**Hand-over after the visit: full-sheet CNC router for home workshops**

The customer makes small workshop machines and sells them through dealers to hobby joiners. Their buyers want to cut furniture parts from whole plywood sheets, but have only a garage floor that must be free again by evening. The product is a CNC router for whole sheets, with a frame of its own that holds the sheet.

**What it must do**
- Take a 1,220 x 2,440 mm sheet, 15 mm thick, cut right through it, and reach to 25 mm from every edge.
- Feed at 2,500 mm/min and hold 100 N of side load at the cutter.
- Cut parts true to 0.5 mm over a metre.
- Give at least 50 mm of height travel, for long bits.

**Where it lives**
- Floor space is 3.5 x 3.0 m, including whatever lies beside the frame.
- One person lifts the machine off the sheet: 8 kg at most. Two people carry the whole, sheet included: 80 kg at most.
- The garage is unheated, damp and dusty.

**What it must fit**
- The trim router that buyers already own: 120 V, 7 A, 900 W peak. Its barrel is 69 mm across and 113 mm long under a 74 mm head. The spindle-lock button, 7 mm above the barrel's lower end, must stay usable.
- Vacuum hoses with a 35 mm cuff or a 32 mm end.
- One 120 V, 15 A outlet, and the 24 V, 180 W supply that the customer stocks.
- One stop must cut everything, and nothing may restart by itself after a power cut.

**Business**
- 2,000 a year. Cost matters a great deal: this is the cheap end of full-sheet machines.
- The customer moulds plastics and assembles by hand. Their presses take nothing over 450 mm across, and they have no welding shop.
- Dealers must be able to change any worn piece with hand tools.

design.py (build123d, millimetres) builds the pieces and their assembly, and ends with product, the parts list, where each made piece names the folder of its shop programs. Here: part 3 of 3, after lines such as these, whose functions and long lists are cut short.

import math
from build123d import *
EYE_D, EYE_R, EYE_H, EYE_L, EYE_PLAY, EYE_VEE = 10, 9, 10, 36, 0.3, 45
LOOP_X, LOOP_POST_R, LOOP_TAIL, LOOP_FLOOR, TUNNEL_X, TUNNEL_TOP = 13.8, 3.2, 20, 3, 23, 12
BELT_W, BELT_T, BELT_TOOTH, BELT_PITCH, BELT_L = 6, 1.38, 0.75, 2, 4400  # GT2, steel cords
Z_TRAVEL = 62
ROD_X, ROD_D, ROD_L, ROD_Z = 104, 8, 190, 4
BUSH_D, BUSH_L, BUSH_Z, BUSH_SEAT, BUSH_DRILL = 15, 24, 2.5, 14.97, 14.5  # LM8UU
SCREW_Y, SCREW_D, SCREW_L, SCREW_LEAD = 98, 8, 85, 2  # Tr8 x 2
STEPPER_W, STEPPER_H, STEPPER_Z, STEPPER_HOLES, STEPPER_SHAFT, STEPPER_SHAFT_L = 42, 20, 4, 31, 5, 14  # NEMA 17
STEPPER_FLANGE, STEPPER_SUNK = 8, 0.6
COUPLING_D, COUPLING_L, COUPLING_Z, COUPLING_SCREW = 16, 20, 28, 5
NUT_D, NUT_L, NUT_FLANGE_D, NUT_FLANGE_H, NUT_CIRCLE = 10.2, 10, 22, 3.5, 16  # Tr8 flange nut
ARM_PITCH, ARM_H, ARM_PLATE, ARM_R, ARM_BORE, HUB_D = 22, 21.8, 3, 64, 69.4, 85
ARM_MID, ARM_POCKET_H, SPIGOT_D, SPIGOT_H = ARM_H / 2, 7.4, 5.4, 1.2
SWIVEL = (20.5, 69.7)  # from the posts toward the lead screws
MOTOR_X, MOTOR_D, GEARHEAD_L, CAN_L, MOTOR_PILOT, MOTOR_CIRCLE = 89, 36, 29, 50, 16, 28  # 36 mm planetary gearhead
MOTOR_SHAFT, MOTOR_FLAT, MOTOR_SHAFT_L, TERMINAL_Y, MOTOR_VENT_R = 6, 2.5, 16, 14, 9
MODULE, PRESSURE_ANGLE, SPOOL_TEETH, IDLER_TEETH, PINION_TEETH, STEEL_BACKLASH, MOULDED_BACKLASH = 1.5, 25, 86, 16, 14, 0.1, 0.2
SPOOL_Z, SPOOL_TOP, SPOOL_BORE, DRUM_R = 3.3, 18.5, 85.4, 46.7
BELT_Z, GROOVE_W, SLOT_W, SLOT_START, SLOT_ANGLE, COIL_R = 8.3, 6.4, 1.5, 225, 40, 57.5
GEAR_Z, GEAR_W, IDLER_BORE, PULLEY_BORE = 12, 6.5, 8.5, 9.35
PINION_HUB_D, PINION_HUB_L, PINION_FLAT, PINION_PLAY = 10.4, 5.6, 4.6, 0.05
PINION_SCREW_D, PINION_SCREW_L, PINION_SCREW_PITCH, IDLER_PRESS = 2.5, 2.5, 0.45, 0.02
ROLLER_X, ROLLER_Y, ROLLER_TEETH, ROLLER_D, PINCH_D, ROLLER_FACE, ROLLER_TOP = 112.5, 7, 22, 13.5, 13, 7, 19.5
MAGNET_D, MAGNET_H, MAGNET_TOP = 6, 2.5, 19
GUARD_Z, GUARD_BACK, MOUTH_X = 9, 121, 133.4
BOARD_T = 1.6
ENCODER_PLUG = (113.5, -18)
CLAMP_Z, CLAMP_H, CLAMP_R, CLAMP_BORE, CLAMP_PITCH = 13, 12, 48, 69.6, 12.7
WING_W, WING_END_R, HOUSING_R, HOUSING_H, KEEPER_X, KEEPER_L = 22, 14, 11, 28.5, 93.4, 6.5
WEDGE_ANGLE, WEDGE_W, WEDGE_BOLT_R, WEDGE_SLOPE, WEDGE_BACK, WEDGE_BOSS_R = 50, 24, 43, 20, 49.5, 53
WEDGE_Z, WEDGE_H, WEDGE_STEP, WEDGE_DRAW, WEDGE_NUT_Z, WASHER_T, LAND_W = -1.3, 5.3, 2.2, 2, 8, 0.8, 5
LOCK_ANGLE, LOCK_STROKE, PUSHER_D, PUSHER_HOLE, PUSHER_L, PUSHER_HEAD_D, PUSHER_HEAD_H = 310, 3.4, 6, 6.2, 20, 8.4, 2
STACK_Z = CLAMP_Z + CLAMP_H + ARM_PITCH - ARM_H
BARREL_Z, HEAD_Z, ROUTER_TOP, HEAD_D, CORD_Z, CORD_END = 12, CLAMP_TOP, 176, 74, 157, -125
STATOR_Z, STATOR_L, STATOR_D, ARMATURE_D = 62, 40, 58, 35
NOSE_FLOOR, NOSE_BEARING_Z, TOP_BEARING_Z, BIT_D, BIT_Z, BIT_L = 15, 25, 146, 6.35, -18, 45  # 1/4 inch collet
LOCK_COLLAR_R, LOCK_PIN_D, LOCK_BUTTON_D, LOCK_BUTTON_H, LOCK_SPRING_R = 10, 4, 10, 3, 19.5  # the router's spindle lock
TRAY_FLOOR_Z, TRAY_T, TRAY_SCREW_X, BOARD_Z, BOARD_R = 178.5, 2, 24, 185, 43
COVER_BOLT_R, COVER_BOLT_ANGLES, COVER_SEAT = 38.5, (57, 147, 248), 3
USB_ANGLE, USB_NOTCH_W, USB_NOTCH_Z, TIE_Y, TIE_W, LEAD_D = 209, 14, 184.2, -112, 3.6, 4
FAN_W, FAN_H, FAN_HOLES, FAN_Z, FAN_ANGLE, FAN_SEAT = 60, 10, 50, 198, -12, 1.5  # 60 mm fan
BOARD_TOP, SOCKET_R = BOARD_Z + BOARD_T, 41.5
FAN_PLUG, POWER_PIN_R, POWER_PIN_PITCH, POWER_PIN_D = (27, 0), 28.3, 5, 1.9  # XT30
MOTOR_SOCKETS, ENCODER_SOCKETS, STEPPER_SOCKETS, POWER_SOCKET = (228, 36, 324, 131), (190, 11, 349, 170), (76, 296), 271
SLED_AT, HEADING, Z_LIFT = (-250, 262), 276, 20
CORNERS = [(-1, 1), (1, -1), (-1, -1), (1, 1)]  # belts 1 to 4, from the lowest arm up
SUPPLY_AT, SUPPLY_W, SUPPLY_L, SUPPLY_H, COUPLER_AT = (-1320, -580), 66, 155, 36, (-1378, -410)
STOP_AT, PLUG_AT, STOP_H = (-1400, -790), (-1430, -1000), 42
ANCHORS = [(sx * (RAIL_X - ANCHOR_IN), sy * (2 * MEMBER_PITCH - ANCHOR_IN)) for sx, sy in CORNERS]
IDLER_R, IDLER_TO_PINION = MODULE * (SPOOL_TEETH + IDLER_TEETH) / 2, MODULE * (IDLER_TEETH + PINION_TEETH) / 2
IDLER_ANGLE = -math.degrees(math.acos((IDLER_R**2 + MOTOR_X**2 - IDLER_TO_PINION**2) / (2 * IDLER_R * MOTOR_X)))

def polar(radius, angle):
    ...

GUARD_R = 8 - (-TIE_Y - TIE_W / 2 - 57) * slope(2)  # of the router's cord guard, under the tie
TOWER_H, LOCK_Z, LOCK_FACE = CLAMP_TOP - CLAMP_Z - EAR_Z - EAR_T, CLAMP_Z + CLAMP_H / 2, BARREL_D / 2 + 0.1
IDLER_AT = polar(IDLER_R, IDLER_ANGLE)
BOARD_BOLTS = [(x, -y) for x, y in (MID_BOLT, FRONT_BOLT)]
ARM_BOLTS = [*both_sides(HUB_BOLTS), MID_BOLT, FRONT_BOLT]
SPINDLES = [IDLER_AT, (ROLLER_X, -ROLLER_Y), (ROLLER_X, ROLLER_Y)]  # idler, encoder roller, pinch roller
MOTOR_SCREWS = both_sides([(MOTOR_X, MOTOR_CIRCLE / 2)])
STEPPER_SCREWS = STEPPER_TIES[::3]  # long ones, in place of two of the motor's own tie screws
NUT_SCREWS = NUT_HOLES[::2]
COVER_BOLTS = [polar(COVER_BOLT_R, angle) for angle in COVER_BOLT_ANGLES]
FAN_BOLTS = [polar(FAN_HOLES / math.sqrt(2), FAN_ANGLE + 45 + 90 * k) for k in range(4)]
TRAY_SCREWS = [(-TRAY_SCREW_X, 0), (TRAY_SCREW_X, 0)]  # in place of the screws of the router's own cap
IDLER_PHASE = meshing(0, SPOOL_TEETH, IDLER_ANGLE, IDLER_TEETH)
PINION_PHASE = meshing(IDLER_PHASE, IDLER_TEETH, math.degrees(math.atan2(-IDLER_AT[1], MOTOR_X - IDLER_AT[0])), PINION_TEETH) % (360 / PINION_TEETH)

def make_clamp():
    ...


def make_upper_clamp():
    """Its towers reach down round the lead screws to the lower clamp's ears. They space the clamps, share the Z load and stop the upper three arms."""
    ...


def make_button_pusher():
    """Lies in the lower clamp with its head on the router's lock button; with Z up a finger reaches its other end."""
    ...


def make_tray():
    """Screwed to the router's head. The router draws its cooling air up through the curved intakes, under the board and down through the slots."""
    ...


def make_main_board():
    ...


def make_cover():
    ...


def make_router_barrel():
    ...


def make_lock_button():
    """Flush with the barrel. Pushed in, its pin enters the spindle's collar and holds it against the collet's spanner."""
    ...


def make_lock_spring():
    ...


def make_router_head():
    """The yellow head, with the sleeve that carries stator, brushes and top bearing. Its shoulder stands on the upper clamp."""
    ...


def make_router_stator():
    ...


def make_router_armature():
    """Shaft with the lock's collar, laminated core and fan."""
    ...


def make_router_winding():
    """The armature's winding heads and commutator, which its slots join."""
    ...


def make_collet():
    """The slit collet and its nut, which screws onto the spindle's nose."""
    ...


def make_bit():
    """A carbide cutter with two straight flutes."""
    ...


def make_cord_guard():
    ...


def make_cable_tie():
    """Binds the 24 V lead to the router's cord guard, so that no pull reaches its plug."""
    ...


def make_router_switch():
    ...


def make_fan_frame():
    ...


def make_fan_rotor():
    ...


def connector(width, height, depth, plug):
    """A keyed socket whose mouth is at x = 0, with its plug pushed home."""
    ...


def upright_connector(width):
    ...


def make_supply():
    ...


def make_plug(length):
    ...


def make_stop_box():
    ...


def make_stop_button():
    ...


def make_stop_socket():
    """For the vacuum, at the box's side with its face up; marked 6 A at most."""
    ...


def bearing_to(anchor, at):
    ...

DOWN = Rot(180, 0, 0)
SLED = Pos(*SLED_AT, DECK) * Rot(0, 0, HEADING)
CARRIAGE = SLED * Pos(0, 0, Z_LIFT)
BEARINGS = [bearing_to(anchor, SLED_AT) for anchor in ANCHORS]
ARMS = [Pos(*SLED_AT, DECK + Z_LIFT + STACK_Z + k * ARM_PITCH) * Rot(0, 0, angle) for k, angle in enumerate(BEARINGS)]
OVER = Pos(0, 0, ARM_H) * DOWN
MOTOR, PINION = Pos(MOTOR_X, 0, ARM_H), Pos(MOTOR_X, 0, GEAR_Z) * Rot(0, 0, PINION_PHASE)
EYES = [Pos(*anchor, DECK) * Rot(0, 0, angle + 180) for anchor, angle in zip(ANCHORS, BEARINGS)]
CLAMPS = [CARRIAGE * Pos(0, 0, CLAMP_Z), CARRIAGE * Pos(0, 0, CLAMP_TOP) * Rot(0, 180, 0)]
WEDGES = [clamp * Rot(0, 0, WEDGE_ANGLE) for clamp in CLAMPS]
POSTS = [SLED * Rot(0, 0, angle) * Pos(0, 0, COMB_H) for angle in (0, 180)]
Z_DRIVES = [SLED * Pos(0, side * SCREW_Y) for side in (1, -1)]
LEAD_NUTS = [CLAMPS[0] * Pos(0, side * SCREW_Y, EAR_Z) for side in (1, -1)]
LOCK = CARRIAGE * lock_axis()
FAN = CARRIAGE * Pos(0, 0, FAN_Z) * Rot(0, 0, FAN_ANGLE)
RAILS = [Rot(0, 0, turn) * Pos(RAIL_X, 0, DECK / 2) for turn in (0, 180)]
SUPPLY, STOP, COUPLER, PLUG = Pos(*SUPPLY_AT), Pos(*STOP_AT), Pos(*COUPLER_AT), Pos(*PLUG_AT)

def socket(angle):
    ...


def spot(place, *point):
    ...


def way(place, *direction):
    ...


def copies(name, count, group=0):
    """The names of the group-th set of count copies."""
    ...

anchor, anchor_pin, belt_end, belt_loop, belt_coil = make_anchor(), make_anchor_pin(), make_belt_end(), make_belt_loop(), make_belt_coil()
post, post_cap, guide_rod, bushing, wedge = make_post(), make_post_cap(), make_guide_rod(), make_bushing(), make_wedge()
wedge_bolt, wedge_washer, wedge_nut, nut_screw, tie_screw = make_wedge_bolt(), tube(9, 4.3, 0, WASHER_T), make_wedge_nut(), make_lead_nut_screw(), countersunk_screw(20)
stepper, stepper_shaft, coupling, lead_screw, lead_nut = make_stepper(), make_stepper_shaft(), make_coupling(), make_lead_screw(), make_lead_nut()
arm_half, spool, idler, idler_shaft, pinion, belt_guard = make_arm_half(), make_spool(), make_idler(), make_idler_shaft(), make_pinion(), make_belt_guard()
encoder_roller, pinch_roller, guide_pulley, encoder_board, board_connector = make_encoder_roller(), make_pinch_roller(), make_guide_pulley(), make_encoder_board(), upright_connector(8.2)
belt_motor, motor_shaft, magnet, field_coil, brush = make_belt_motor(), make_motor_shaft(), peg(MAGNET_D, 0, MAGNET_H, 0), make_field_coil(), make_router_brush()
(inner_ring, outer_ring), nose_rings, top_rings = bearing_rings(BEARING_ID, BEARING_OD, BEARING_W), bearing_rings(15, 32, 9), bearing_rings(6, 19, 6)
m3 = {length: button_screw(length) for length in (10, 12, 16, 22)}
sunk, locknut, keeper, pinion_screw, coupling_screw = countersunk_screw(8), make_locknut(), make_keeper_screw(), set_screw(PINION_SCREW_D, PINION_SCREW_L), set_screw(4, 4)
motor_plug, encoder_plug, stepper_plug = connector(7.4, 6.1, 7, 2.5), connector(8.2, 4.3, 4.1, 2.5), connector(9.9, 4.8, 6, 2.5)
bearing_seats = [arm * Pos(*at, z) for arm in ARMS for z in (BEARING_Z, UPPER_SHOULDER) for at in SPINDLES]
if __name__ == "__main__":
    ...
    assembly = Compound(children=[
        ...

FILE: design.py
        *[place * Pos(*at, STEPPER_SUNK) * DOWN * tie_screw for place in Z_DRIVES for at in STEPPER_SCREWS],  # Stepper screw
        *[place * Pos(0, 0, COUPLING_Z) * coupling for place in Z_DRIVES],  # Coupling
        *[place * Pos(x + 4, 0, COUPLING_Z + z) * Rot(0, 90, 0) * coupling_screw for place in Z_DRIVES for x, z in ((STEPPER_SHAFT / 2 - 0.5, COUPLING_SCREW), (SCREW_D / 2 - 0.02, COUPLING_L - COUPLING_SCREW))],  # Coupling screw
        *[place * Pos(0, 0, COUPLING_Z + COUPLING_L / 2) * lead_screw for place in Z_DRIVES],  # Lead screw
        *[place * lead_nut for place in LEAD_NUTS],  # Lead nut
        *[place * Pos(*at, -NUT_FLANGE_H) * DOWN * nut_screw for place in LEAD_NUTS for at in NUT_SCREWS],  # Lead nut screw
        CLAMPS[0] * make_clamp(),  # Clamp-1
        CLAMPS[1] * make_upper_clamp(),  # Upper clamp-1
        *[place * Pos(side * ROD_X, 0, BUSH_Z) * bushing for place in CLAMPS for side in (1, -1)],  # Bushing
        *[place * Pos(side * KEEPER_X, 0, BUSH_Z) * DOWN * keeper for place in CLAMPS for side in (1, -1)],  # Keeper screw
        *[place * wedge for place in WEDGES],  # Wedge
        *[place * Pos(WEDGE_BOLT_R, 0, WEDGE_Z - WASHER_T) * wedge_washer for place in WEDGES],  # Wedge washer
        *[place * Pos(WEDGE_BOLT_R, 0, WEDGE_Z - WASHER_T) * DOWN * wedge_bolt for place in WEDGES],  # Wedge bolt
        *[place * Pos(WEDGE_BOLT_R, 0, WEDGE_NUT_Z) * Rot(0, 0, 30) * wedge_nut for place in WEDGES],  # Wedge nut
        LOCK * Pos(0, 0, LOCK_FACE) * make_button_pusher(),  # Button pusher-1
        LOCK * make_lock_button(),  # Router lock button-1
        LOCK * Pos(0, 0, LOCK_SPRING_R) * make_lock_spring(),  # Router lock spring-1
        CARRIAGE * make_router_barrel(),  # Router barrel-1
        CARRIAGE * make_router_head(),  # Router head-1
        CARRIAGE * make_router_stator(),  # Router stator-1
        *[CARRIAGE * Rot(0, 0, turn) * field_coil for turn in (0, 180)],  # Router field coil
        *[CARRIAGE * Rot(0, 0, turn) * brush for turn in (0, 180)],  # Router brush
        CARRIAGE * make_router_switch(),  # Router switch-1
        CARRIAGE * make_cord_guard(),  # Router cord guard-1
        CARRIAGE * make_router_armature(),  # Router armature-1
        CARRIAGE * make_router_winding(),  # Router winding-1
        CARRIAGE * Pos(0, 0, NOSE_BEARING_Z) * nose_rings[0],  # Router nose bearing inner-1
        CARRIAGE * Pos(0, 0, NOSE_BEARING_Z) * nose_rings[1],  # Router nose bearing outer-1
        CARRIAGE * Pos(0, 0, TOP_BEARING_Z) * top_rings[0],  # Router top bearing inner-1
        CARRIAGE * Pos(0, 0, TOP_BEARING_Z) * top_rings[1],  # Router top bearing outer-1
        CARRIAGE * make_collet(),  # Collet-1
        CARRIAGE * make_bit(),  # Bit-1
        *[arm * side * arm_half for arm in ARMS for side in (Location(), OVER)],  # Arm half
        *[arm * Pos(*at, ARM_H - ARM_POCKET_H) * m3[12] for arm in ARMS for at in ARM_BOLTS],  # Arm bolt
        *[arm * Pos(*at, ARM_H + BOARD_T) * m3[22] for arm in ARMS for at in BOARD_BOLTS],  # Encoder bolt
        *[arm * Pos(*at, ARM_POCKET_H) * Rot(0, 0, bearing_to(at, (0, 0)) + 30) * DOWN * locknut for arm in ARMS for at in ARM_BOLTS + BOARD_BOLTS],  # Arm nut
        *[arm * spool for arm in ARMS],  # Spool
        *[arm * belt_coil for arm in ARMS],  # Belt coil
        *[arm * MOTOR * belt_motor for arm in ARMS],  # Belt motor
        *[arm * MOTOR * Rot(0, 0, PINION_PHASE) * motor_shaft for arm in ARMS],  # Motor shaft
        *[arm * Pos(*at, ARM_H - ARM_PLATE) * DOWN * sunk for arm in ARMS for at in MOTOR_SCREWS],  # Motor screw
        *[arm * PINION * pinion for arm in ARMS],  # Pinion
        *[arm * PINION * Pos(MOTOR_FLAT + PINION_SCREW_L, 0, -PINION_HUB_L / 2) * Rot(0, 90, 0) * pinion_screw for arm in ARMS],  # Pinion screw
        *[arm * Pos(*IDLER_AT, GEAR_Z) * Rot(0, 0, IDLER_PHASE) * idler for arm in ARMS],  # Idler
        *[arm * Pos(*IDLER_AT) * idler_shaft for arm in ARMS],  # Idler shaft
        *[arm * Pos(*IDLER_AT) * guide_pulley for arm in ARMS],  # Guide pulley
        *[arm * Pos(*SPINDLES[1]) * encoder_roller for arm in ARMS],  # Encoder roller
        *[arm * Pos(*SPINDLES[1], MAGNET_TOP - MAGNET_H) * magnet for arm in ARMS],  # Magnet
        *[arm * Pos(*SPINDLES[2]) * pinch_roller for arm in ARMS],  # Pinch roller
        *[seat * inner_ring for seat in bearing_seats],  # Bearing inner
        *[seat * outer_ring for seat in bearing_seats],  # Bearing outer
        *[arm * belt_guard for arm in ARMS],  # Belt guard
        *[arm * Pos(0, 0, ARM_H) * encoder_board for arm in ARMS],  # Encoder board
        *[arm * Pos(*ENCODER_PLUG, ARM_H + BOARD_T) * board_connector for arm in ARMS],  # Sensor connector
        CARRIAGE * make_tray(),  # Tray-1
        *[CARRIAGE * Pos(*at, TRAY_FLOOR_Z) * m3[10] for at in TRAY_SCREWS],  # Tray screw
        CARRIAGE * Pos(0, 0, BOARD_Z) * make_main_board(),  # Main board-1
        *[socket(angle) * motor_plug for angle in MOTOR_SOCKETS],  # Motor connector
        *[socket(angle) * encoder_plug for angle in ENCODER_SOCKETS],  # Encoder connector
        *[socket(angle) * stepper_plug for angle in STEPPER_SOCKETS],  # Stepper connector
        socket(POWER_SOCKET) * connector(10.2, 5.2, 9, 12),  # Power connector-1
        CARRIAGE * Pos(*FAN_PLUG, BOARD_TOP) * Rot(0, 0, 90) * upright_connector(5.7),  # Fan connector-1
        CARRIAGE * make_cover(),  # Cover-1
        *[CARRIAGE * Pos(*at, BOARD_TOP + COVER_SEAT) * m3[12] for at in COVER_BOLTS],  # Cover bolt
        *[CARRIAGE * Pos(*at, BOARD_Z - COVER_SEAT) * DOWN * locknut for at in COVER_BOLTS],  # Cover nut
        FAN * make_fan_frame(),  # Fan frame-1
        FAN * make_fan_rotor(),  # Fan rotor-1
        *[CARRIAGE * Pos(*at, FAN_Z + FAN_H + FAN_SEAT) * m3[16] for at in FAN_BOLTS],  # Fan bolt
        *[CARRIAGE * Pos(*at, FAN_Z) * DOWN * locknut for at in FAN_BOLTS],  # Fan nut
        CARRIAGE * make_cable_tie(),  # Cable tie-1
        SUPPLY * make_supply(),  # Power supply-1
        STOP * make_stop_box(),  # Stop switch-1
        STOP * Pos(0, 0, STOP_H) * make_stop_button(),  # Stop button-1
        STOP * make_stop_socket(),  # Stop socket-1
        COUPLER * make_plug(80),  # Router plug-1
        PLUG * make_plug(40),  # Mains plug-1
    ])

    FILLED = "PA6-GF30"
    ROUTER = "trim router DWP611, universal motor 120 V 7 A, 900 W peak, double insulated, 16000 to 27000 rpm, 69 mm barrel"
    GEAR_MOTOR = "DC gear motor 555, 24 V, 1.5 A rated, 3 A peak, planetary 100:1, 60 rpm, 2.5 N m"
    STEPPER = "stepper motor NEMA 17 x 20, shaft 5 x 14, 1 A, 0.13 N m"
    LEAD_SCREW, BEARING = "lead screw Tr8x2 x 85 with flange nut", "ball bearing MR128ZZ 8x12x3.5, clearance MC4"
    BELT, FAN_MOTOR, STOP_SWITCH = "belt GT2 6 mm, polyurethane with steel cords", "fan motor 60 x 60 x 10, 24 V 1.5 W", "latching stop switch with no-volt release, thermal breaker and socket NEMA 5-15, 120 V 15 A"

    def made(folder, material, finish):
        return {"folder": folder, "material": material, "finish": finish}

    def bought(name, material, finish, grams, **more):
        return {"bought": name, "material": material, "finish": finish, "grams": grams, **more}

    def tapped(d, pitch, holes, z0, z1):
        return [{"male": False, "d": d, "pitch": pitch, "from": [x, y, z0], "to": [x, y, z1]} for x, y in holes]

    def cross_thread(d, pitch, x0, x1, z):
        return {"male": False, "d": d, "pitch": pitch, "from": [x0, 0, z], "to": [x1, 0, z]}

    fasteners = {
        "TAPPING 2.9x19": ["Lead nut screw"], "ISO7380 M3x10": ["Dust cover bolt", "Tray screw"],
        "ISO7380 M4x12": ["Wedge bolt"], "ISO7089 M4": ["Wedge washer"], "ISO4035 M4": ["Wedge nut"],
        "ISO7380 M3x12": ["Post bolt", "Cap bolt", "Arm bolt", "Cover bolt"], "ISO7380 M3x16": ["Fan bolt"], "ISO7380 M3x22": ["Encoder bolt"],
        "ISO10511 M3": ["Sled nut", "Cap nut", "Arm nut", "Cover nut", "Fan nut"], "ISO10642 M3x8": ["Motor screw"], "ISO10642 M3x20": ["Stepper screw"],
        "ISO4026 M2.5x2.5": ["Pinion screw"], "ISO4026 M4x4": ["Coupling screw"], "MAGNET 6x2.5": ["Magnet"],
        "WOOD 4x35": ["Tee screw", "Corner screw", "Sheet screw"], "WOOD 4x40": ["Anchor screw"], "WOOD 5x80": ["Rail screw"]}
    pieces = {
        **{name: made(name.lower().replace(" ", "_"), "pine", "pine") for name in ("Rail", "Cross member", "End member")},
        **{name: made(name.lower().replace(" ", "_"), "plywood", "pine") for name in ("Tee gusset", "Corner gusset", "Sheet")},
        **{name: made(name.lower().replace(" ", "_"), FILLED, "black plastic")
           for name in ("Anchor", "Belt end", "Sled", "Post", "Post cap", "Clamp", "Upper clamp", "Wedge", "Button pusher", "Arm half", "Spool")},
        "Belt guard": made("belt_guard", "acetal (POM)", "dark grey plastic"),
        "Dust cover": made("dust_cover", "PC", "#3a4048 plastic"),
        "Sled weight": made("sled_weight", "steel", "zinc steel"),
        "Tray": made("tray", "PC V0", "black plastic"),
        "Cover": made("cover", "PC V0", "#26272b plastic"),
        "Encoder roller": made("encoder_roller", FILLED, "black plastic"),
        "Pinch roller": made("pinch_roller", "acetal (POM)", "black plastic"),
        "Guide pulley": made("guide_pulley", "acetal (POM)", "black plastic"),
        "Idler": made("idler", "sintered steel", "steel"),
        "Pinion": {**made("pinion", "sintered steel", "steel"), "threads": [cross_thread(PINION_SCREW_D, PINION_SCREW_PITCH, MOTOR_FLAT, PINION_FLAT, -PINION_HUB_L / 2)]},
        "Idler shaft": made("idler_shaft", "stainless steel 303", "stainless steel"),
        "Coupling": {**made("coupling", "aluminium 6061-T6", "aluminium"),
                     "threads": [cross_thread(4, 0.7, bore / 2, COUPLING_D / 2, z) for bore, z in ((STEPPER_SHAFT, COUPLING_SCREW), (SCREW_D, COUPLING_L - COUPLING_SCREW))]},
        "Encoder board": made("encoder_board", "FR4", "green"),
        "Main board": made("main_board", "FR4", "black"),
        **{name: {"bought": standard} for standard, names in fasteners.items() for name in names},
        "Keeper screw": bought("tapping screw with collar DIN 968, ST2.9 x 6.5", "steel", "zinc steel", 0.7,
                               threads=[{"male": True, "d": 2.9, "pitch": -1.1, "from": [0, 0, 0], "to": [0, 0, -KEEPER_L]}]),
        "Anchor pin": bought("ball-detent pin 9.5 x 45 with ring", "steel", "blackened steel", 34),
        "Weight pin": bought("dowel pin 3 x 16", "steel", "steel", 0.9),
        "Belt loop": bought(BELT, "TPU", "white plastic", 1),
        "Belt coil": bought(BELT, "TPU", "white plastic", 58),
        "Guide rod": bought("linear shaft 8 h6 x 190, hardened and ground", "hardened shaft steel", "chrome", 75),
        "Bushing": bought("linear ball bearing LM8UU 8x15x24", "steel", "steel", 13),
        "Stepper": bought(STEPPER, "aluminium", "aluminium", 135, threads=tapped(3, 0.5, STEPPER_SCREWS, STEPPER_H - STEPPER_FLANGE, STEPPER_H)),
        "Stepper shaft": bought(STEPPER, "steel", "steel", 5),
        "Lead screw": bought(LEAD_SCREW, "stainless steel 304", "stainless steel", 30),
        "Lead nut": bought(LEAD_SCREW, "brass", "brass", 12),
        "Belt motor": bought(GEAR_MOTOR, "steel", "zinc steel", 350, threads=tapped(3, 0.5, [polar(MOTOR_CIRCLE / 2, 90 * k) for k in range(4)], 0, 7)),
        "Motor shaft": bought(GEAR_MOTOR, "steel", "steel", 6),
        "Bearing inner": bought(BEARING, "bearing steel 100Cr6", "steel", 0.4),
        "Bearing outer": bought(BEARING, "bearing steel 100Cr6", "steel", 0.7),
        "Router barrel": bought(ROUTER, "aluminium", "aluminium", 190),
        "Router head": bought(ROUTER, "PA6-GF30", "#f2b705 plastic", 260, threads=tapped(3, 0.5, TRAY_SCREWS, ROUTER_TOP - 7, ROUTER_TOP)),
        "Router stator": bought(ROUTER, "steel", "steel", 400),
        "Router field coil": bought(ROUTER, "copper", "copper", 70),
        "Router brush": bought(ROUTER, "graphite", "dark grey plastic", 2),
        "Router switch": bought(ROUTER, "PA6", "black plastic", 1),
        "Router lock button": bought(ROUTER, "steel", "blackened steel", 4),
        "Router lock spring": bought(ROUTER, "spring steel", "steel", 0.3),
        "Router cord guard": bought(ROUTER, "rubber", "black rubber", 14),
        "Router armature": bought(ROUTER, "steel", "steel", 390, threads=[{"male": True, "d": 13, "pitch": 1, "from": [0, 0, 3], "to": [0, 0, BARREL_Z]}]),
        "Router winding": bought(ROUTER, "copper", "copper", 140),
        "Router nose bearing inner": bought(ROUTER, "steel", "steel", 9),
        "Router nose bearing outer": bought(ROUTER, "steel", "steel", 21),
        "Router top bearing inner": bought(ROUTER, "steel", "steel", 3),
        "Router top bearing outer": bought(ROUTER, "steel", "steel", 6),
        "Collet": bought("spring collet with clamp nut, 6.35 mm, M13 x 1", "steel", "blackened steel", 11, threads=tapped(13, 1, [(0, 0)], 3, BARREL_Z - 1.5)),
        "Bit": bought("router bit 6.35 x 45, solid carbide, two flutes", "carbide", "steel", 12),
        "Fan frame": bought(FAN_MOTOR, "PBT-GF30", "black plastic", 17),
        "Fan rotor": bought(FAN_MOTOR, "PBT-GF30", "black plastic", 8),
        "Motor connector": bought("connector JST XH, 2 pins, 3 A, socket and plug", "PA6", "white plastic", 0.6),
        "Encoder connector": bought("connector JST GH, 4 pins, side entry, socket and plug", "PA6", "white plastic", 0.3),
        "Sensor connector": bought("connector JST GH, 4 pins, top entry, socket and plug", "PA6", "white plastic", 0.3),
        "Stepper connector": bought("connector JST PH, 4 pins, 2 A, socket and plug", "PA6", "white plastic", 0.5),
        "Fan connector": bought("connector JST GH, 2 pins, top entry, socket and plug", "PA6", "white plastic", 0.2),
        "Power connector": bought("connector XT30, 15 A, socket and plug", "PA6", "black plastic", 3),
        "Cable tie": bought("cable tie 3.6 x 100, nylon band", "PA6", "black plastic", 0.4),
        "Power supply": bought("power supply 120 V to 24 V 7.5 A, double insulated", "ABS V0", "black plastic", 560),
        "Router plug": bought("mains plug in a cord coupler, NEMA 1-15, 120 V 15 A", "PVC", "black plastic", 50),
        "Mains plug": bought("mains plug NEMA 5-15, 120 V 15 A", "PVC", "black plastic", 25),
        "Stop switch": bought(STOP_SWITCH, "ABS V0", "black plastic", 190),
        "Stop button": bought(STOP_SWITCH, "ABS V0", "#8c1c14 plastic", 10),
        "Stop socket": bought(STOP_SWITCH, "ABS V0", "black plastic", 40)}

    def arm_copies(k, *names):
        counts = {"Arm half": 2, "Arm bolt": 6, "Encoder bolt": 2, "Arm nut": 8, "Motor screw": 2, "Bearing inner": 6, "Bearing outer": 6}
        return [copy for name in names for copy in copies(name, counts.get(name, 1), k)]

    def every(*names):
        counts = {"Dust cover bolt": 6, "Sled nut": 14, "Post bolt": 8, "Cap bolt": 8, "Cap nut": 8, "Stepper screw": 4, "Lead nut screw": 4,
                  "Sled weight": 4, "Weight pin": 4, "Bushing": 4, "Keeper screw": 4, "Motor connector": 4, "Encoder connector": 4, "Cover bolt": 3, "Cover nut": 3, "Fan bolt": 4, "Fan nut": 4}
        return [copy for name in names for copy in ([name] if name[-1].isdigit() else copies(name, counts.get(name, 2)))]

    router_case = every("Router barrel-1", "Router head-1", "Router stator-1", "Router field coil", "Router brush", "Router switch-1", "Router cord guard-1",
                        "Router nose bearing outer-1", "Router top bearing outer-1", "Router lock spring-1")
    router_rotor = every("Router armature-1", "Router winding-1", "Router nose bearing inner-1", "Router top bearing inner-1")
    connectors = every("Motor connector", "Encoder connector", "Stepper connector", "Power connector-1", "Fan connector-1")
    clamps = ["Clamp-1", "Upper clamp-1"]
    bodies = {
        "frame": ["Rail-1"],
        "sled": every("Sled-1", "Sled weight", "Weight pin", "Dust cover-1", "Dust cover bolt", "Sled nut", "Post", "Post bolt", "Post cap", "Cap bolt", "Cap nut", "Guide rod", "Stepper", "Stepper screw"),
        "carriage": router_case + connectors + every(*clamps, "Bushing", "Keeper screw", "Wedge", "Wedge washer", "Wedge bolt", "Wedge nut", "Lead nut", "Lead nut screw", "Tray-1", "Tray screw",
                                                     "Main board-1", "Cover-1", "Cover bolt", "Cover nut", "Fan frame-1", "Fan bolt", "Fan nut", "Cable tie-1"),
        "spindle": router_rotor + ["Collet-1", "Bit-1"],
        "pusher": ["Button pusher-1"],
        "spindle lock": ["Router lock button-1"],
        "fan": ["Fan rotor-1"],
        **{f"Z screw {k + 1}": [f"Stepper shaft-{k + 1}", f"Coupling-{k + 1}", f"Lead screw-{k + 1}", *copies("Coupling screw", 2, k)] for k in range(2)}}
    joins = [
        *[[f"Bushing-{k + 1}", clamps[k // 2], "press"] for k in range(4)],
        *[[clamp, "Router barrel-1", "clamp"] for clamp in clamps],  # by a bolt-drawn wedge in a closed ring
        ["Bit-1", "Collet-1", "clamp"], ["Cable tie-1", "Router cord guard-1", "tie"],
        *[[f"Sled weight-{k + 1}", "Sled-1", "rests"] for k in range(4)],  # a pin keeps it in its place
        *[[f"Weight pin-{k + 1}", f"Sled weight-{k + 1}", "press"] for k in range(4)],
        *[[name, "Main board-1", "solder"] for name in connectors]]
    UP = [0, 0, 1]
    LENGTHS = [math.dist(anchor, SLED_AT) for anchor in ANCHORS]
    LEAD = 2

    def spool_turn(k, length):
        radius = lambda paid_out: math.sqrt(DRUM_R**2 + (BELT_L - paid_out) * BELT_T / math.pi)
        return (radius(LENGTHS[k]) - radius(length)) / BELT_T * 360

    def hinge(name, on, at, axis=UP, **more):
        return {"name": name, "type": "hinge", "on": on, "moves": name, "at": at, "axis": axis, **more}

    EYE_SWING = 41  # to each side of the anchor's middle
    BELT_PEAK, TOOTHED_RATIO = 13.8, 2 * math.pi * COIL_R / (ROLLER_TEETH * BELT_PITCH)
    # Each arm swings from the clamps' wings to the lead screw, where its motor all but meets the upper clamp's tongue. On this frame that frees 80% of the sheet.
    # At its two ends an arm rests on its stop, up to 9 degrees short, and at the middle of its long edges up to 1; the belt then bends in the guard's rounded throat; cutter_at allows for that longer way.
    swivels = []
    joints = [
        {"name": "travel", "type": "turn-slide", "on": f"eye {LEAD + 1}", "moves": "sled", "at": spot(SLED, 0, 0, 0), "axis": way(EYES[LEAD], 1, 0, 0), "about": UP,
         "range": {"slide": [600 - round(LENGTHS[LEAD]), 3400 - round(LENGTHS[LEAD])], "turn": [-45, 45]}, "lifts_off": True},
        {"name": "Z", "type": "slide", "on": "sled", "moves": "carriage", "at": spot(SLED, 0, 0, STACK_Z), "axis": UP, "range": [-Z_LIFT, Z_TRAVEL - Z_LIFT]},
        *[hinge(f"Z screw {k + 1}", "sled", spot(place, 0, 0, COUPLING_Z), [0, 0, -1]) for k, place in enumerate(Z_DRIVES)],
        hinge("spindle", "carriage", spot(CARRIAGE, 0, 0, STATOR_Z), [0, 0, -1]),
        *[{"name": name, "type": "slide", "on": "carriage", "moves": name, "at": spot(LOCK, 0, 0, r), "axis": way(LOCK, 0, 0, -1), "range": [0, LOCK_STROKE]}
          for name, r in (("pusher", CLAMP_R - 6), ("spindle lock", LOCK_SPRING_R))],
        hinge("fan", "carriage", spot(FAN, 0, 0, FAN_H / 2))]
    followers = [{"joint": "spindle lock", "between": ["Router lock button-1", "Button pusher-1"], "toward": -1}]
    springs = [{"copy": "Router lock spring-1", "from": ["carriage", spot(LOCK, 0, 0, LOCK_SPRING_R)], "to": ["spindle lock", spot(LOCK, 0, 0, LOCK_FACE - LOCK_BUTTON_H)]}]
    couples = [{"follows": f"Z screw {k}", "drive": "Z", "ratio": 360 / SCREW_LEAD, "between": [f"Lead screw-{k}", f"Lead nut-{k}"], "unit": True} for k in (1, 2)]
    stops = [{"joint": "Z", "at": -Z_LIFT, "between": ["Clamp-1", "Sled-1"]}, {"joint": "Z", "at": Z_TRAVEL - Z_LIFT, "between": ["Upper clamp-1", "Post cap-1"]}]
    drives = [
        *[{"joint": "Z", "by": [f"Stepper-{k}", f"Stepper shaft-{k}"], "rated": 120, "peak": 140, "speed": 5} for k in (1, 2)],
        {"joint": "spindle", "by": ["Router stator-1", "Router armature-1"], "rated": 0.2, "peak": 0.35, "speed": 162000},
        {"joint": "fan", "by": ["Fan frame-1", "Fan rotor-1"], "rated": 0.001, "peak": 0.002, "speed": 27000}]
    for k, arm in enumerate(ARMS):
        n, inner = k + 1, arm_copies(k, "Bearing inner")
        turning = {"idler": ["Idler shaft", "Idler"], "encoder roller": ["Encoder roller", "Magnet"], "pinch roller": ["Pinch roller"]}
        bodies |= {
            f"eye {n}": arm_copies(k, "Belt end", "Belt loop"),
            f"arm {n}": arm_copies(k, "Arm half", "Arm bolt", "Encoder bolt", "Arm nut", "Belt motor", "Motor screw", "Bearing outer", "Belt guard", "Encoder board", "Sensor connector"),
            f"spool {n}": arm_copies(k, "Spool", "Belt coil"),
            f"pinion {n}": arm_copies(k, "Motor shaft", "Pinion", "Pinion screw"),
            f"guide pulley {n}": arm_copies(k, "Guide pulley"),
            **{f"{name} {n}": arm_copies(k, *parts) + inner[j::3] for j, (name, parts) in enumerate(turning.items())}}
        joins += [
            [f"Anchor pin-{n}", f"Anchor-{n}", "rests"],  # a detent ball keeps it in as well
            [f"Belt loop-{n}", f"Belt end-{n}", "press"],  # folded round the post with its teeth locked together, and pulled tight into the tunnel
            [f"Belt coil-{n}", f"Spool-{n}", "linked"],  # wound on, its end in the drum's slot; loop, span and coil are one belt
            [f"Idler-{n}", f"Idler shaft-{n}", "press"], [f"Magnet-{n}", f"Encoder roller-{n}", "glue"], [f"Sensor connector-{n}", f"Encoder board-{n}", "solder"],
            *[[ring, f"{parts[0]}-{n}", "press"] for j, parts in enumerate(turning.values()) for ring in inner[j::3]]]
        off_middle = (BEARINGS[k] - bearing_to(CORNERS[k], (0, 0)) + 180) % 360 - 180
        quarter, angle = divmod((BEARINGS[k] - HEADING) % 360, 90)
        swivels.append([end - angle for end in SWIVEL] if quarter % 2 == 0 else [90 - end - angle for end in SWIVEL[::-1]])
        joints += [
            hinge(f"eye {n}", "frame", spot(EYES[k], 0, 0, EYE_H / 2), range=[round(side * EYE_SWING - off_middle, 1) for side in (-1, 1)]),
            {**hinge(f"swivel {n}", "carriage", spot(arm, 0, 0, ARM_MID), range=[round(end, 1) for end in swivels[k]]), "moves": f"arm {n}"},
            {**hinge(f"belt {n}", f"arm {n}", spot(arm, 0, 0, BELT_Z), range=[round(spool_turn(k, length)) for length in (MOUTH_X + EYE_L, 4200)]), "moves": f"spool {n}"},
            hinge(f"pinion {n}", f"arm {n}", spot(arm * PINION, 0, 0, 0)),
            *[hinge(f"{name} {n}", f"arm {n}", spot(arm, *at, ARM_MID)) for name, at in zip(turning, SPINDLES)],
            hinge(f"guide pulley {n}", f"idler {n}", spot(arm, *IDLER_AT, BELT_Z))]
        couples += [
            {"follows": f"idler {n}", "drive": f"belt {n}", "ratio": -SPOOL_TEETH / IDLER_TEETH, "between": [f"Idler-{n}", f"Spool-{n}"]},
            {"follows": f"pinion {n}", "drive": f"idler {n}", "ratio": -IDLER_TEETH / PINION_TEETH, "between": [f"Pinion-{n}", f"Idler-{n}"]},
            # the belt turns rollers and pulley; the ratios are those of a half-full spool, and change from -17 to +11%
            {"follows": f"encoder roller {n}", "drive": f"belt {n}", "ratio": round(-TOOTHED_RATIO, 2), "cable": True},
            {"follows": f"guide pulley {n}", "drive": f"belt {n}", "ratio": round(SPOOL_TEETH / IDLER_TEETH - TOOTHED_RATIO, 2), "cable": True},
            {"follows": f"pinch roller {n}", "drive": f"belt {n}", "ratio": round(2 * COIL_R / PINCH_D, 2), "cable": True}]
        drives += [{"joint": f"belt {n}", "by": [f"Belt motor-{n}", f"Motor shaft-{n}"], "rated": BELT_PEAK, "peak": BELT_PEAK, "speed": 58.6}]

    # Rails: 120 V 15 A mains through the stop switch, which cuts router (7 A), supply (1.7 A) and vacuum (6 A at most) together; 24 V 7.5 A from the supply by 1 mm2 to
    #   the XT30 and a 10 A fuse, for 6.8 A with every drive at its limit (belts 4 x 1.5, steppers 2 x 0.3, fan and logic 0.2);
    #   3.3 V 2 A from the step-down converter on the main board, for the ESP32-S3, the drivers' logic and the encoders.
    # Belt motors 1 to 4: a DRV8876 bridge each (3.5 A, limited to 1.5; asleep until the controller wakes it), red and black 0.35 mm2 to a JST XH plug. No brakes.
    # Encoders 1 to 4: an AS5600 each, on its own bus of the TCA9546A, by a four-core lead with a JST GH plug at both ends.
    # Z steppers 1 and 2: a TMC2209 each (1 A), four-core lead to a JST PH plug. Fan: a low-side transistor, JST GH. Router: its own switch and cord.
    # Z has no switch: with the bit out, both screws are run down to the sled to level them, and the bit is zeroed on the work, by eye or by a probe at the AUX socket.
    def run(d, finish, *points):
        """A cable through (body, point) or (body, point, direction); without a direction it flows from neighbour to neighbour."""
        through = []
        for k, (body, at, *direction) in enumerate(points):
            before, after = (Vector(*points[j][1]) for j in (max(k - 1, 0), min(k + 1, len(points) - 1)))
            heading = Vector(*direction[0]) if direction else sum(((b - a).normalized() for a, b in ((before, Vector(*at)), (Vector(*at), after)) if a != b), Vector())
            through.append([body, list(at), [round(v, 4) for v in heading.normalized()]])
        return {"d": d, "finish": finish, "through": through}

    def leaving(body, place, point, direction):
        return body, spot(place, *point), way(place, *direction)

    def loop(d, finish, start, rise, end, fall):
        """A free loop between two plugs, which it leaves straight for about rise and fall."""
        (first, a, out), (last, b, back) = start, end
        curve = Edge.make_bezier(a, Vector(*a) + Vector(*out).normalized() * rise, Vector(*b) + Vector(*back).normalized() * fall, b)
        return run(d, finish, *[(first if t < 0.5 else last, [round(v, 2) for v in curve @ t], list(curve % t)) for t in (0, 0.3, 0.7, 1)])

    # From the encoder roller the belt runs to the guide pulley, 0.3 clear of the pinion's hub, and on to its tangent on the coil.
    ON_PULLEY, ON_COIL = (ROLLER_D + BELT_T) / 2 - BELT_TOOTH, COIL_R + BELT_T / 2
    INWARD, TANGENT = bearing_to(IDLER_AT, SPINDLES[1]), IDLER_ANGLE - math.degrees(math.acos((ON_COIL + ON_PULLEY) / IDLER_R))
    cables = []
    for k, arm in enumerate(ARMS):
        n, held, top = k + 1, f"arm {k + 1}", ARM_H + GEARHEAD_L + CAN_L + 5
        for strand in (-1.5, -0.5, 0.5, 1.5):
            z = strand * BELT_W / 4
            span = [leaving(f"eye {n}", EYES[k], (EYE_L, 0, LOOP_FLOOR + BELT_W / 2 + z), (1, 0, 0)), leaving(held, arm, (MOUTH_X, 0, BELT_Z + z), (-1, 0, 0)),
                    leaving(held, arm, (ROLLER_X + 6, 0, BELT_Z + z), (-1, 0, 0))]
            wheels = [("pinch roller", SPINDLES[1], ON_PULLEY, 90, 180), ("encoder roller", SPINDLES[1], ON_PULLEY, INWARD - 90, INWARD),
                      ("guide pulley", IDLER_AT, ON_PULLEY, INWARD - 90, INWARD), ("guide pulley", IDLER_AT, ON_PULLEY, TANGENT + 180, TANGENT - 90),
                      ("spool", (0, 0), ON_COIL, TANGENT, TANGENT - 90)]
            inside = [leaving(f"{wheel} {n}", arm * Pos(*centre), (*polar(radius, at), BELT_Z + z), (*polar(1, heading), 0)) for wheel, centre, radius, at, heading in wheels]
            cables.append(run(BELT_T, "white plastic", *span, *(inside if strand == 0.5 else [])))
        plug, sensor = socket(MOTOR_SOCKETS[k]), socket(ENCODER_SOCKETS[k])
        for side, colour in ((1, "red plastic"), (-1, "black plastic")):
            cables.append(loop(1.6, colour, leaving(held, arm, (MOTOR_X, side * TERMINAL_Y, top), (-0.3, -0.3 * side, 1)), 60 + 4 * k,
                               leaving("carriage", plug, (2.5, side * 1.25, 3), (1, 0.7, 0.5)), 56))
        cables.append(loop(3, "black rubber", leaving(held, arm, (*ENCODER_PLUG, ARM_H + BOARD_T + 7.3), (0.5, 0, 1)), 110 - 10 * k,
                           leaving("carriage", sensor, (2.5, 0, 2.2), (1, math.copysign(0.25, math.sin(math.radians(2 * ENCODER_SOCKETS[k]))), 0.25)), 130))
    for place, angle, out in zip(Z_DRIVES, STEPPER_SOCKETS, (1, -1)):
        cables.append(loop(3, "black rubber", leaving("sled", place, (STEPPER_W / 2, out * 10, 17), (0.5, out, 0.5)), 90, leaving("carriage", socket(angle), (2.5, 0, 2.4), (1, -0.15, 0.2)), 140))
    for side, colour in ((-0.6, "red plastic"), (0.6, "black plastic")):
        cables.append(loop(1.1, colour, leaving("carriage", FAN, (FAN_W / 2, side - 8, 4), (1, 0, -0.5)), 12,
                           leaving("carriage", CARRIAGE, (FAN_PLUG[0], FAN_PLUG[1] + side, BOARD_TOP + 7.3), (1, 0, 0.1)), 8))
    mains = [(-567, 138, 123), (-558, -11, 123), (-616, -63, 123), (-686, -100, 70), (-704, -201, 4), (-756, -227, 4), (-834, -147, 4), (-926, -263, 4), (-1012, -353, 4),
             (-1080, -225, 4), (-1140, -262, 70), (-1200, -330, 112), (-1274, -345, 85), (-1350, -315, 25)]
    low_volt = [(-445, 107, 122), (-481, 0, 122), (-560, -45, 132), (-640, -20, 120), (-740, 30, 106), (-900, 80, 60), (-1020, 40, 104), (-1030, -25, 109), (-960, -81, 60),
                (-982, -185, 3), (-1080, -275, 3), (-1150, -372, 75), (-1205, -440, 110), (-1281, -450, 60)]
    # a metre of spare lead to the router's plug and to the supply, which lets the cords follow the sled to the far corners
    router_slack = [(-1368, -680, 4), (-1335, -830, 4), (-1335, -1080, 4), (-1390, -1140, 4), (-1465, -1080, 4), (-1475, -830, 4), (-1470, -710, 4), (-1432, -685, 10)]
    supply_slack = [(-1285, -790, 3), (-1250, -1130, 3), (-1278, -1180, 3), (-1305, -1130, 3), (-1312, -810, 3), (-1335, -720, 8), (-1368, -698, 16)]
    cables += [
        run(7, "black rubber", leaving("carriage", CARRIAGE, (0, CORD_END, CORD_Z), (0, -1, 0)), ("carriage", spot(CARRIAGE, 0, -190, 115)), ("sled", spot(SLED, 34, -215, 20)),
            *[("frame", at) for at in mains], leaving("frame", COUPLER, (0, 40, 11), (0, -1, 0))),
        run(LEAD_D, "black rubber", leaving("carriage", socket(POWER_SOCKET), (12, 0, 2.6), (1, 0, 0)),
            *[leaving("carriage", CARRIAGE, (0, y, CORD_Z + GUARD_R + LEAD_D / 2), (0, -1, 0)) for y in (TIE_Y + TIE_W, CORD_END)],
            ("carriage", spot(CARRIAGE, 12, -180, 120)), ("sled", spot(SLED, 56, -205, 20)), *[("frame", at) for at in low_volt], leaving("frame", SUPPLY, (10, SUPPLY_L / 2, SUPPLY_H / 2), (0, -1, 0))),
        run(7, "black rubber", leaving("frame", COUPLER, (0, -40, 11), (0, -1, 0)), *[("frame", at) for at in router_slack], leaving("frame", STOP, (-12, 45, 16), (0, -1, 0))),
        run(6, "black rubber", leaving("frame", SUPPLY, (0, -SUPPLY_L / 2, SUPPLY_H / 2), (0, -1, 0)), *[("frame", at) for at in supply_slack], leaving("frame", STOP, (12, 45, 16), (0, -1, 0))),
        run(8, "black rubber", leaving("frame", STOP, (0, -45, 16), (0, -1, 0)), leaving("frame", PLUG, (0, 20, 11), (0, -1, 0)))]

    def put(names, direction=(0, 0, 1), travel=30):
        return {"put": [names] if isinstance(names, str) else names, "from": list(direction), "travel": travel}

    def group(name, *steps):
        return {"group": name, "steps": list(steps)}

    BELOW = (0, 0, -1)

    def arm_steps(k):
        n, (lower, upper) = k + 1, arm_copies(k, "Arm half")
        rings = [list(pair) for pair in zip(arm_copies(k, "Bearing outer"), arm_copies(k, "Bearing inner"))]
        bearings = [[put(low, BELOW), put(high)] for low, high in zip(rings[:3], rings[3:])]  # pressed on by their inner rings
        return [
            group(f"idler {n}", {"put": [f"Idler shaft-{n}"]}, put(f"Idler-{n}"), put(f"Guide pulley-{n}", BELOW), *bearings[0]),
            group(f"encoder roller {n}", {"put": [f"Encoder roller-{n}"]}, put(f"Magnet-{n}"), *bearings[1]),
            group(f"pinch roller {n}", {"put": [f"Pinch roller-{n}"]}, *bearings[2]),
            group(f"spool {n}", {"put": [f"Spool-{n}"]}, {"put": [f"Belt coil-{n}"], "in_place": "wound"}),
            group(f"encoder {n}", {"put": [f"Encoder board-{n}"]}, put(f"Sensor connector-{n}")),
            group(f"drive {n}", {"put": [upper]}, put(arm_copies(k, "Belt motor", "Motor shaft")),
                  put(arm_copies(k, "Motor screw"), BELOW), put(f"Pinion-{n}", BELOW), put(f"Pinion screw-{n}", way(ARMS[k] * PINION, 1, 0, 0), 6)),
            group(f"arm {n}", {"put": [lower]}, *[put(f"@{name} {n}") for name in ("spool", "idler", "encoder roller", "pinch roller")],
                  put(f"Belt guard-{n}"), put(f"@drive {n}"), put(f"@encoder {n}", UP, 90), put(arm_copies(k, "Arm bolt", "Encoder bolt")), put(arm_copies(k, "Arm nut"), BELOW)),
            group(f"belt end {n}", {"put": [f"Belt end-{n}"]}, {"put": [f"Belt loop-{n}"], "in_place": "threaded"})]

    def clamp_steps(k):
        outer, inner = (BELOW, UP) if k == 0 else (UP, BELOW)
        pusher = [put("Button pusher-1", way(LOCK, 0, 0, -1), PUSHER_L + 2)]
        return group(f"clamp {k + 1}", {"put": [clamps[k]]}, put(copies("Bushing", 2, k), outer), put(copies("Keeper screw", 2, k), outer), put(f"Wedge nut-{k + 1}", inner),
                     *[put(f"{name}-{k + 1}", outer) for name in ("Wedge", "Wedge washer", "Wedge bolt")], *pusher * (k == 0))

    # Set screws, wedge bolts and the screws in motors go in with thread locker; gear teeth, spool hubs and arm bores are greased.
    # The router's head and the towers set the clamps' heights, and the lead nuts clock them. The wedge bolts stay slack until the carriage is on its
    # rods and the pusher, held in, has clocked the router; then they are tightened, the lower one through the sled.
    order = [
        group("frame", {"put": every("Rail")}, put(copies("Cross member", 3) + every("End member"), UP, 100),
              *[put(copies("Rail screw", 10, k), way(place, 1, 0, 0), 100) for k, place in enumerate(RAILS)],
              put(copies("Tee gusset", 6, 1) + copies("Corner gusset", 4, 1), BELOW), put(copies("Tee screw", 18, 1) + copies("Corner screw", 24)[8:], BELOW, 40),
              put(copies("Tee gusset", 6) + copies("Corner gusset", 4)), put(copies("Tee screw", 18) + copies("Corner screw", 8), UP, 40)),
        {"put": ["@frame"]}, put("Sheet-1"), put(copies("Sheet screw", 6), UP, 40), put(copies("Anchor", 4)), put(copies("Anchor screw", 8), UP, 45),
        *[step for k in range(4) for step in arm_steps(k)], clamp_steps(0), clamp_steps(1),
        group("stack", {"put": router_case + router_rotor + ["Router lock button-1"]}, put("@clamp 2", BELOW, 130), *[put(f"@arm {n}", BELOW, 220) for n in (4, 3, 2, 1)],
              put("@clamp 1", BELOW, 130), *[put([f"Lead nut-{k}", f"Lead screw-{k}"], BELOW, 100) for k in (1, 2)], put(every("Lead nut screw"), BELOW),
              put("Collet-1", BELOW), put("Bit-1", BELOW, 50)),
        group("board", {"put": ["Main board-1"]}, put(connectors)),
        group("cover", {"put": ["Cover-1"]}, put(["Fan frame-1", "Fan rotor-1"], BELOW), put(every("Fan bolt")), put(every("Fan nut"), BELOW)),
        group("tray", {"put": ["Tray-1"]}, put(every("Cover nut"), BELOW)),
        group("machine", {"put": ["Sled-1"]}, put(every("Sled nut"), BELOW), *[put([f"Stepper-{k}", f"Stepper shaft-{k}"]) for k in (1, 2)], put(every("Stepper screw"), BELOW),
              put("Dust cover-1", UP, 50), put(every("Dust cover bolt")), put(every("Sled weight")), put(every("Weight pin")), put(every("Coupling")), put(["Coupling screw-1", "Coupling screw-3"], way(SLED, 1, 0, 0), 10), put(every("Guide rod")),
              put("@stack", UP, 220), put(["Coupling screw-2", "Coupling screw-4"], way(SLED, 1, 0, 0), 10),
              put(every("Post"), UP, 200), put(every("Post bolt")), put(every("Post cap")),
              *[put(copies("Cap nut", 4, k)[j::2], way(place, 0, 2 * j - 1, 0), 12) for k, place in enumerate(POSTS) for j in (0, 1)], put(every("Cap bolt")),
              put("@tray"), put(every("Tray screw")), put("@board"), put("@cover", UP, 40), put(every("Cover bolt"), UP, 40), {"put": ["Cable tie-1"], "in_place": "tied"}),
        put("@machine", UP, 60), *[put(f"@belt end {k + 1}", way(eye, 1, 0, 0), 40) for k, eye in enumerate(EYES)], put(copies("Anchor pin", 4), UP, 50),
        put(["Stop switch-1", "Stop button-1", "Stop socket-1"]), put(["Power supply-1", "Router plug-1", "Mains plug-1"])]

    def cutter_at(x, y, z, spindle):
        """Every joint's value with the cutter over (x, y): the controller's own kinematics. The sled turns with the mean of its belts until an arm
        on its stop takes it along; between two such arms it lies midway, and their belts are measured by way of their mouths."""
        swings = [(bearing_to(anchor, (x, y)) - angle + 180) % 360 - 180 for anchor, angle in zip(ANCHORS, BEARINGS)]
        least, most = max(swing - high for swing, (_, high) in zip(swings, swivels)), min(swing - low for swing, (low, _) in zip(swings, swivels))
        turn = min(max(sum(swings) / 4, least), most) if least < most else (least + most) / 2
        move = {"travel.slide": math.dist(ANCHORS[LEAD], (x, y)) - LENGTHS[LEAD], "travel.turn": turn - swings[LEAD], "Z": z, "spindle": spindle, "fan": spindle / 2}
        for k, (low, high) in enumerate(swivels):
            swivel = min(max(swings[k] - turn, low), high)
            u, v = polar(MOUTH_X, BEARINGS[k] + turn + swivel)
            move |= {f"eye {k + 1}": swings[k], f"swivel {k + 1}": swivel, f"belt {k + 1}": spool_turn(k, MOUTH_X + math.dist(ANCHORS[k], (x + u, y + v)))}
        return {name: round(value, 2) for name, value in move.items()}

    CUT_R, TOUCH = 250, -Z_LIFT - BIT_Z
    circle = [(SLED_AT[0] + CUT_R - x, SLED_AT[1] - y) for x, y in (polar(CUT_R, 30 * k) for k in range(1, 13))]
    show = [{"move": cutter_at(*SLED_AT, 38, 360), "seconds": 0.8}, {"move": cutter_at(*SLED_AT, TOUCH, 1080), "seconds": 0.8},
            *[{"move": cutter_at(*at, TOUCH, 1080 + 500 * (k + 1)), "seconds": 0.35, "steady": True} for k, at in enumerate(circle)],
            {"move": cutter_at(*SLED_AT, 0, 7200), "seconds": 0.4}]

    product = {
        "name": "Maslow 4 belt-driven CNC router on its frame", "yearly": 2000, "pieces": pieces, "bodies": bodies, "joins": joins, "joints": joints, "stops": stops,
        "couples": couples, "followers": followers, "springs": springs, "drives": drives, "cables": cables, "order": order, "show": show,
        "tools": [{"on": "Bit-1", "at": spot(CARRIAGE, 0, 0, BIT_Z), "payload_kg": 1}],  # beside the router itself: the drag of hose and cords
        "beside": ["Power supply-1", "Stop switch-1", "Stop button-1", "Stop socket-1", "Router plug-1", "Mains plug-1"],
        "spec": {"grams": 74000,
                 "volts": 24, "watts": 180,  # the controller's supply; the router takes its own 120 V
                 # the drive's peak pull: level from an empty spool, and climbing 17 degrees to the top arm from a nearly full one
                 "loads": [{"on": f"Belt end-{k + 1}", "newtons": round(1000 * BELT_PEAK / radius), "way": way(EYES[k], polar(1, climb)[0], 0, polar(1, climb)[1]),
                            "at": spot(EYES[k], x, 0, LOOP_FLOOR + BELT_W / 2)} for k, radius, climb, x in ((0, DRUM_R, 0, LOOP_X), (3, 62, 17, EYE_L - 2))]}}
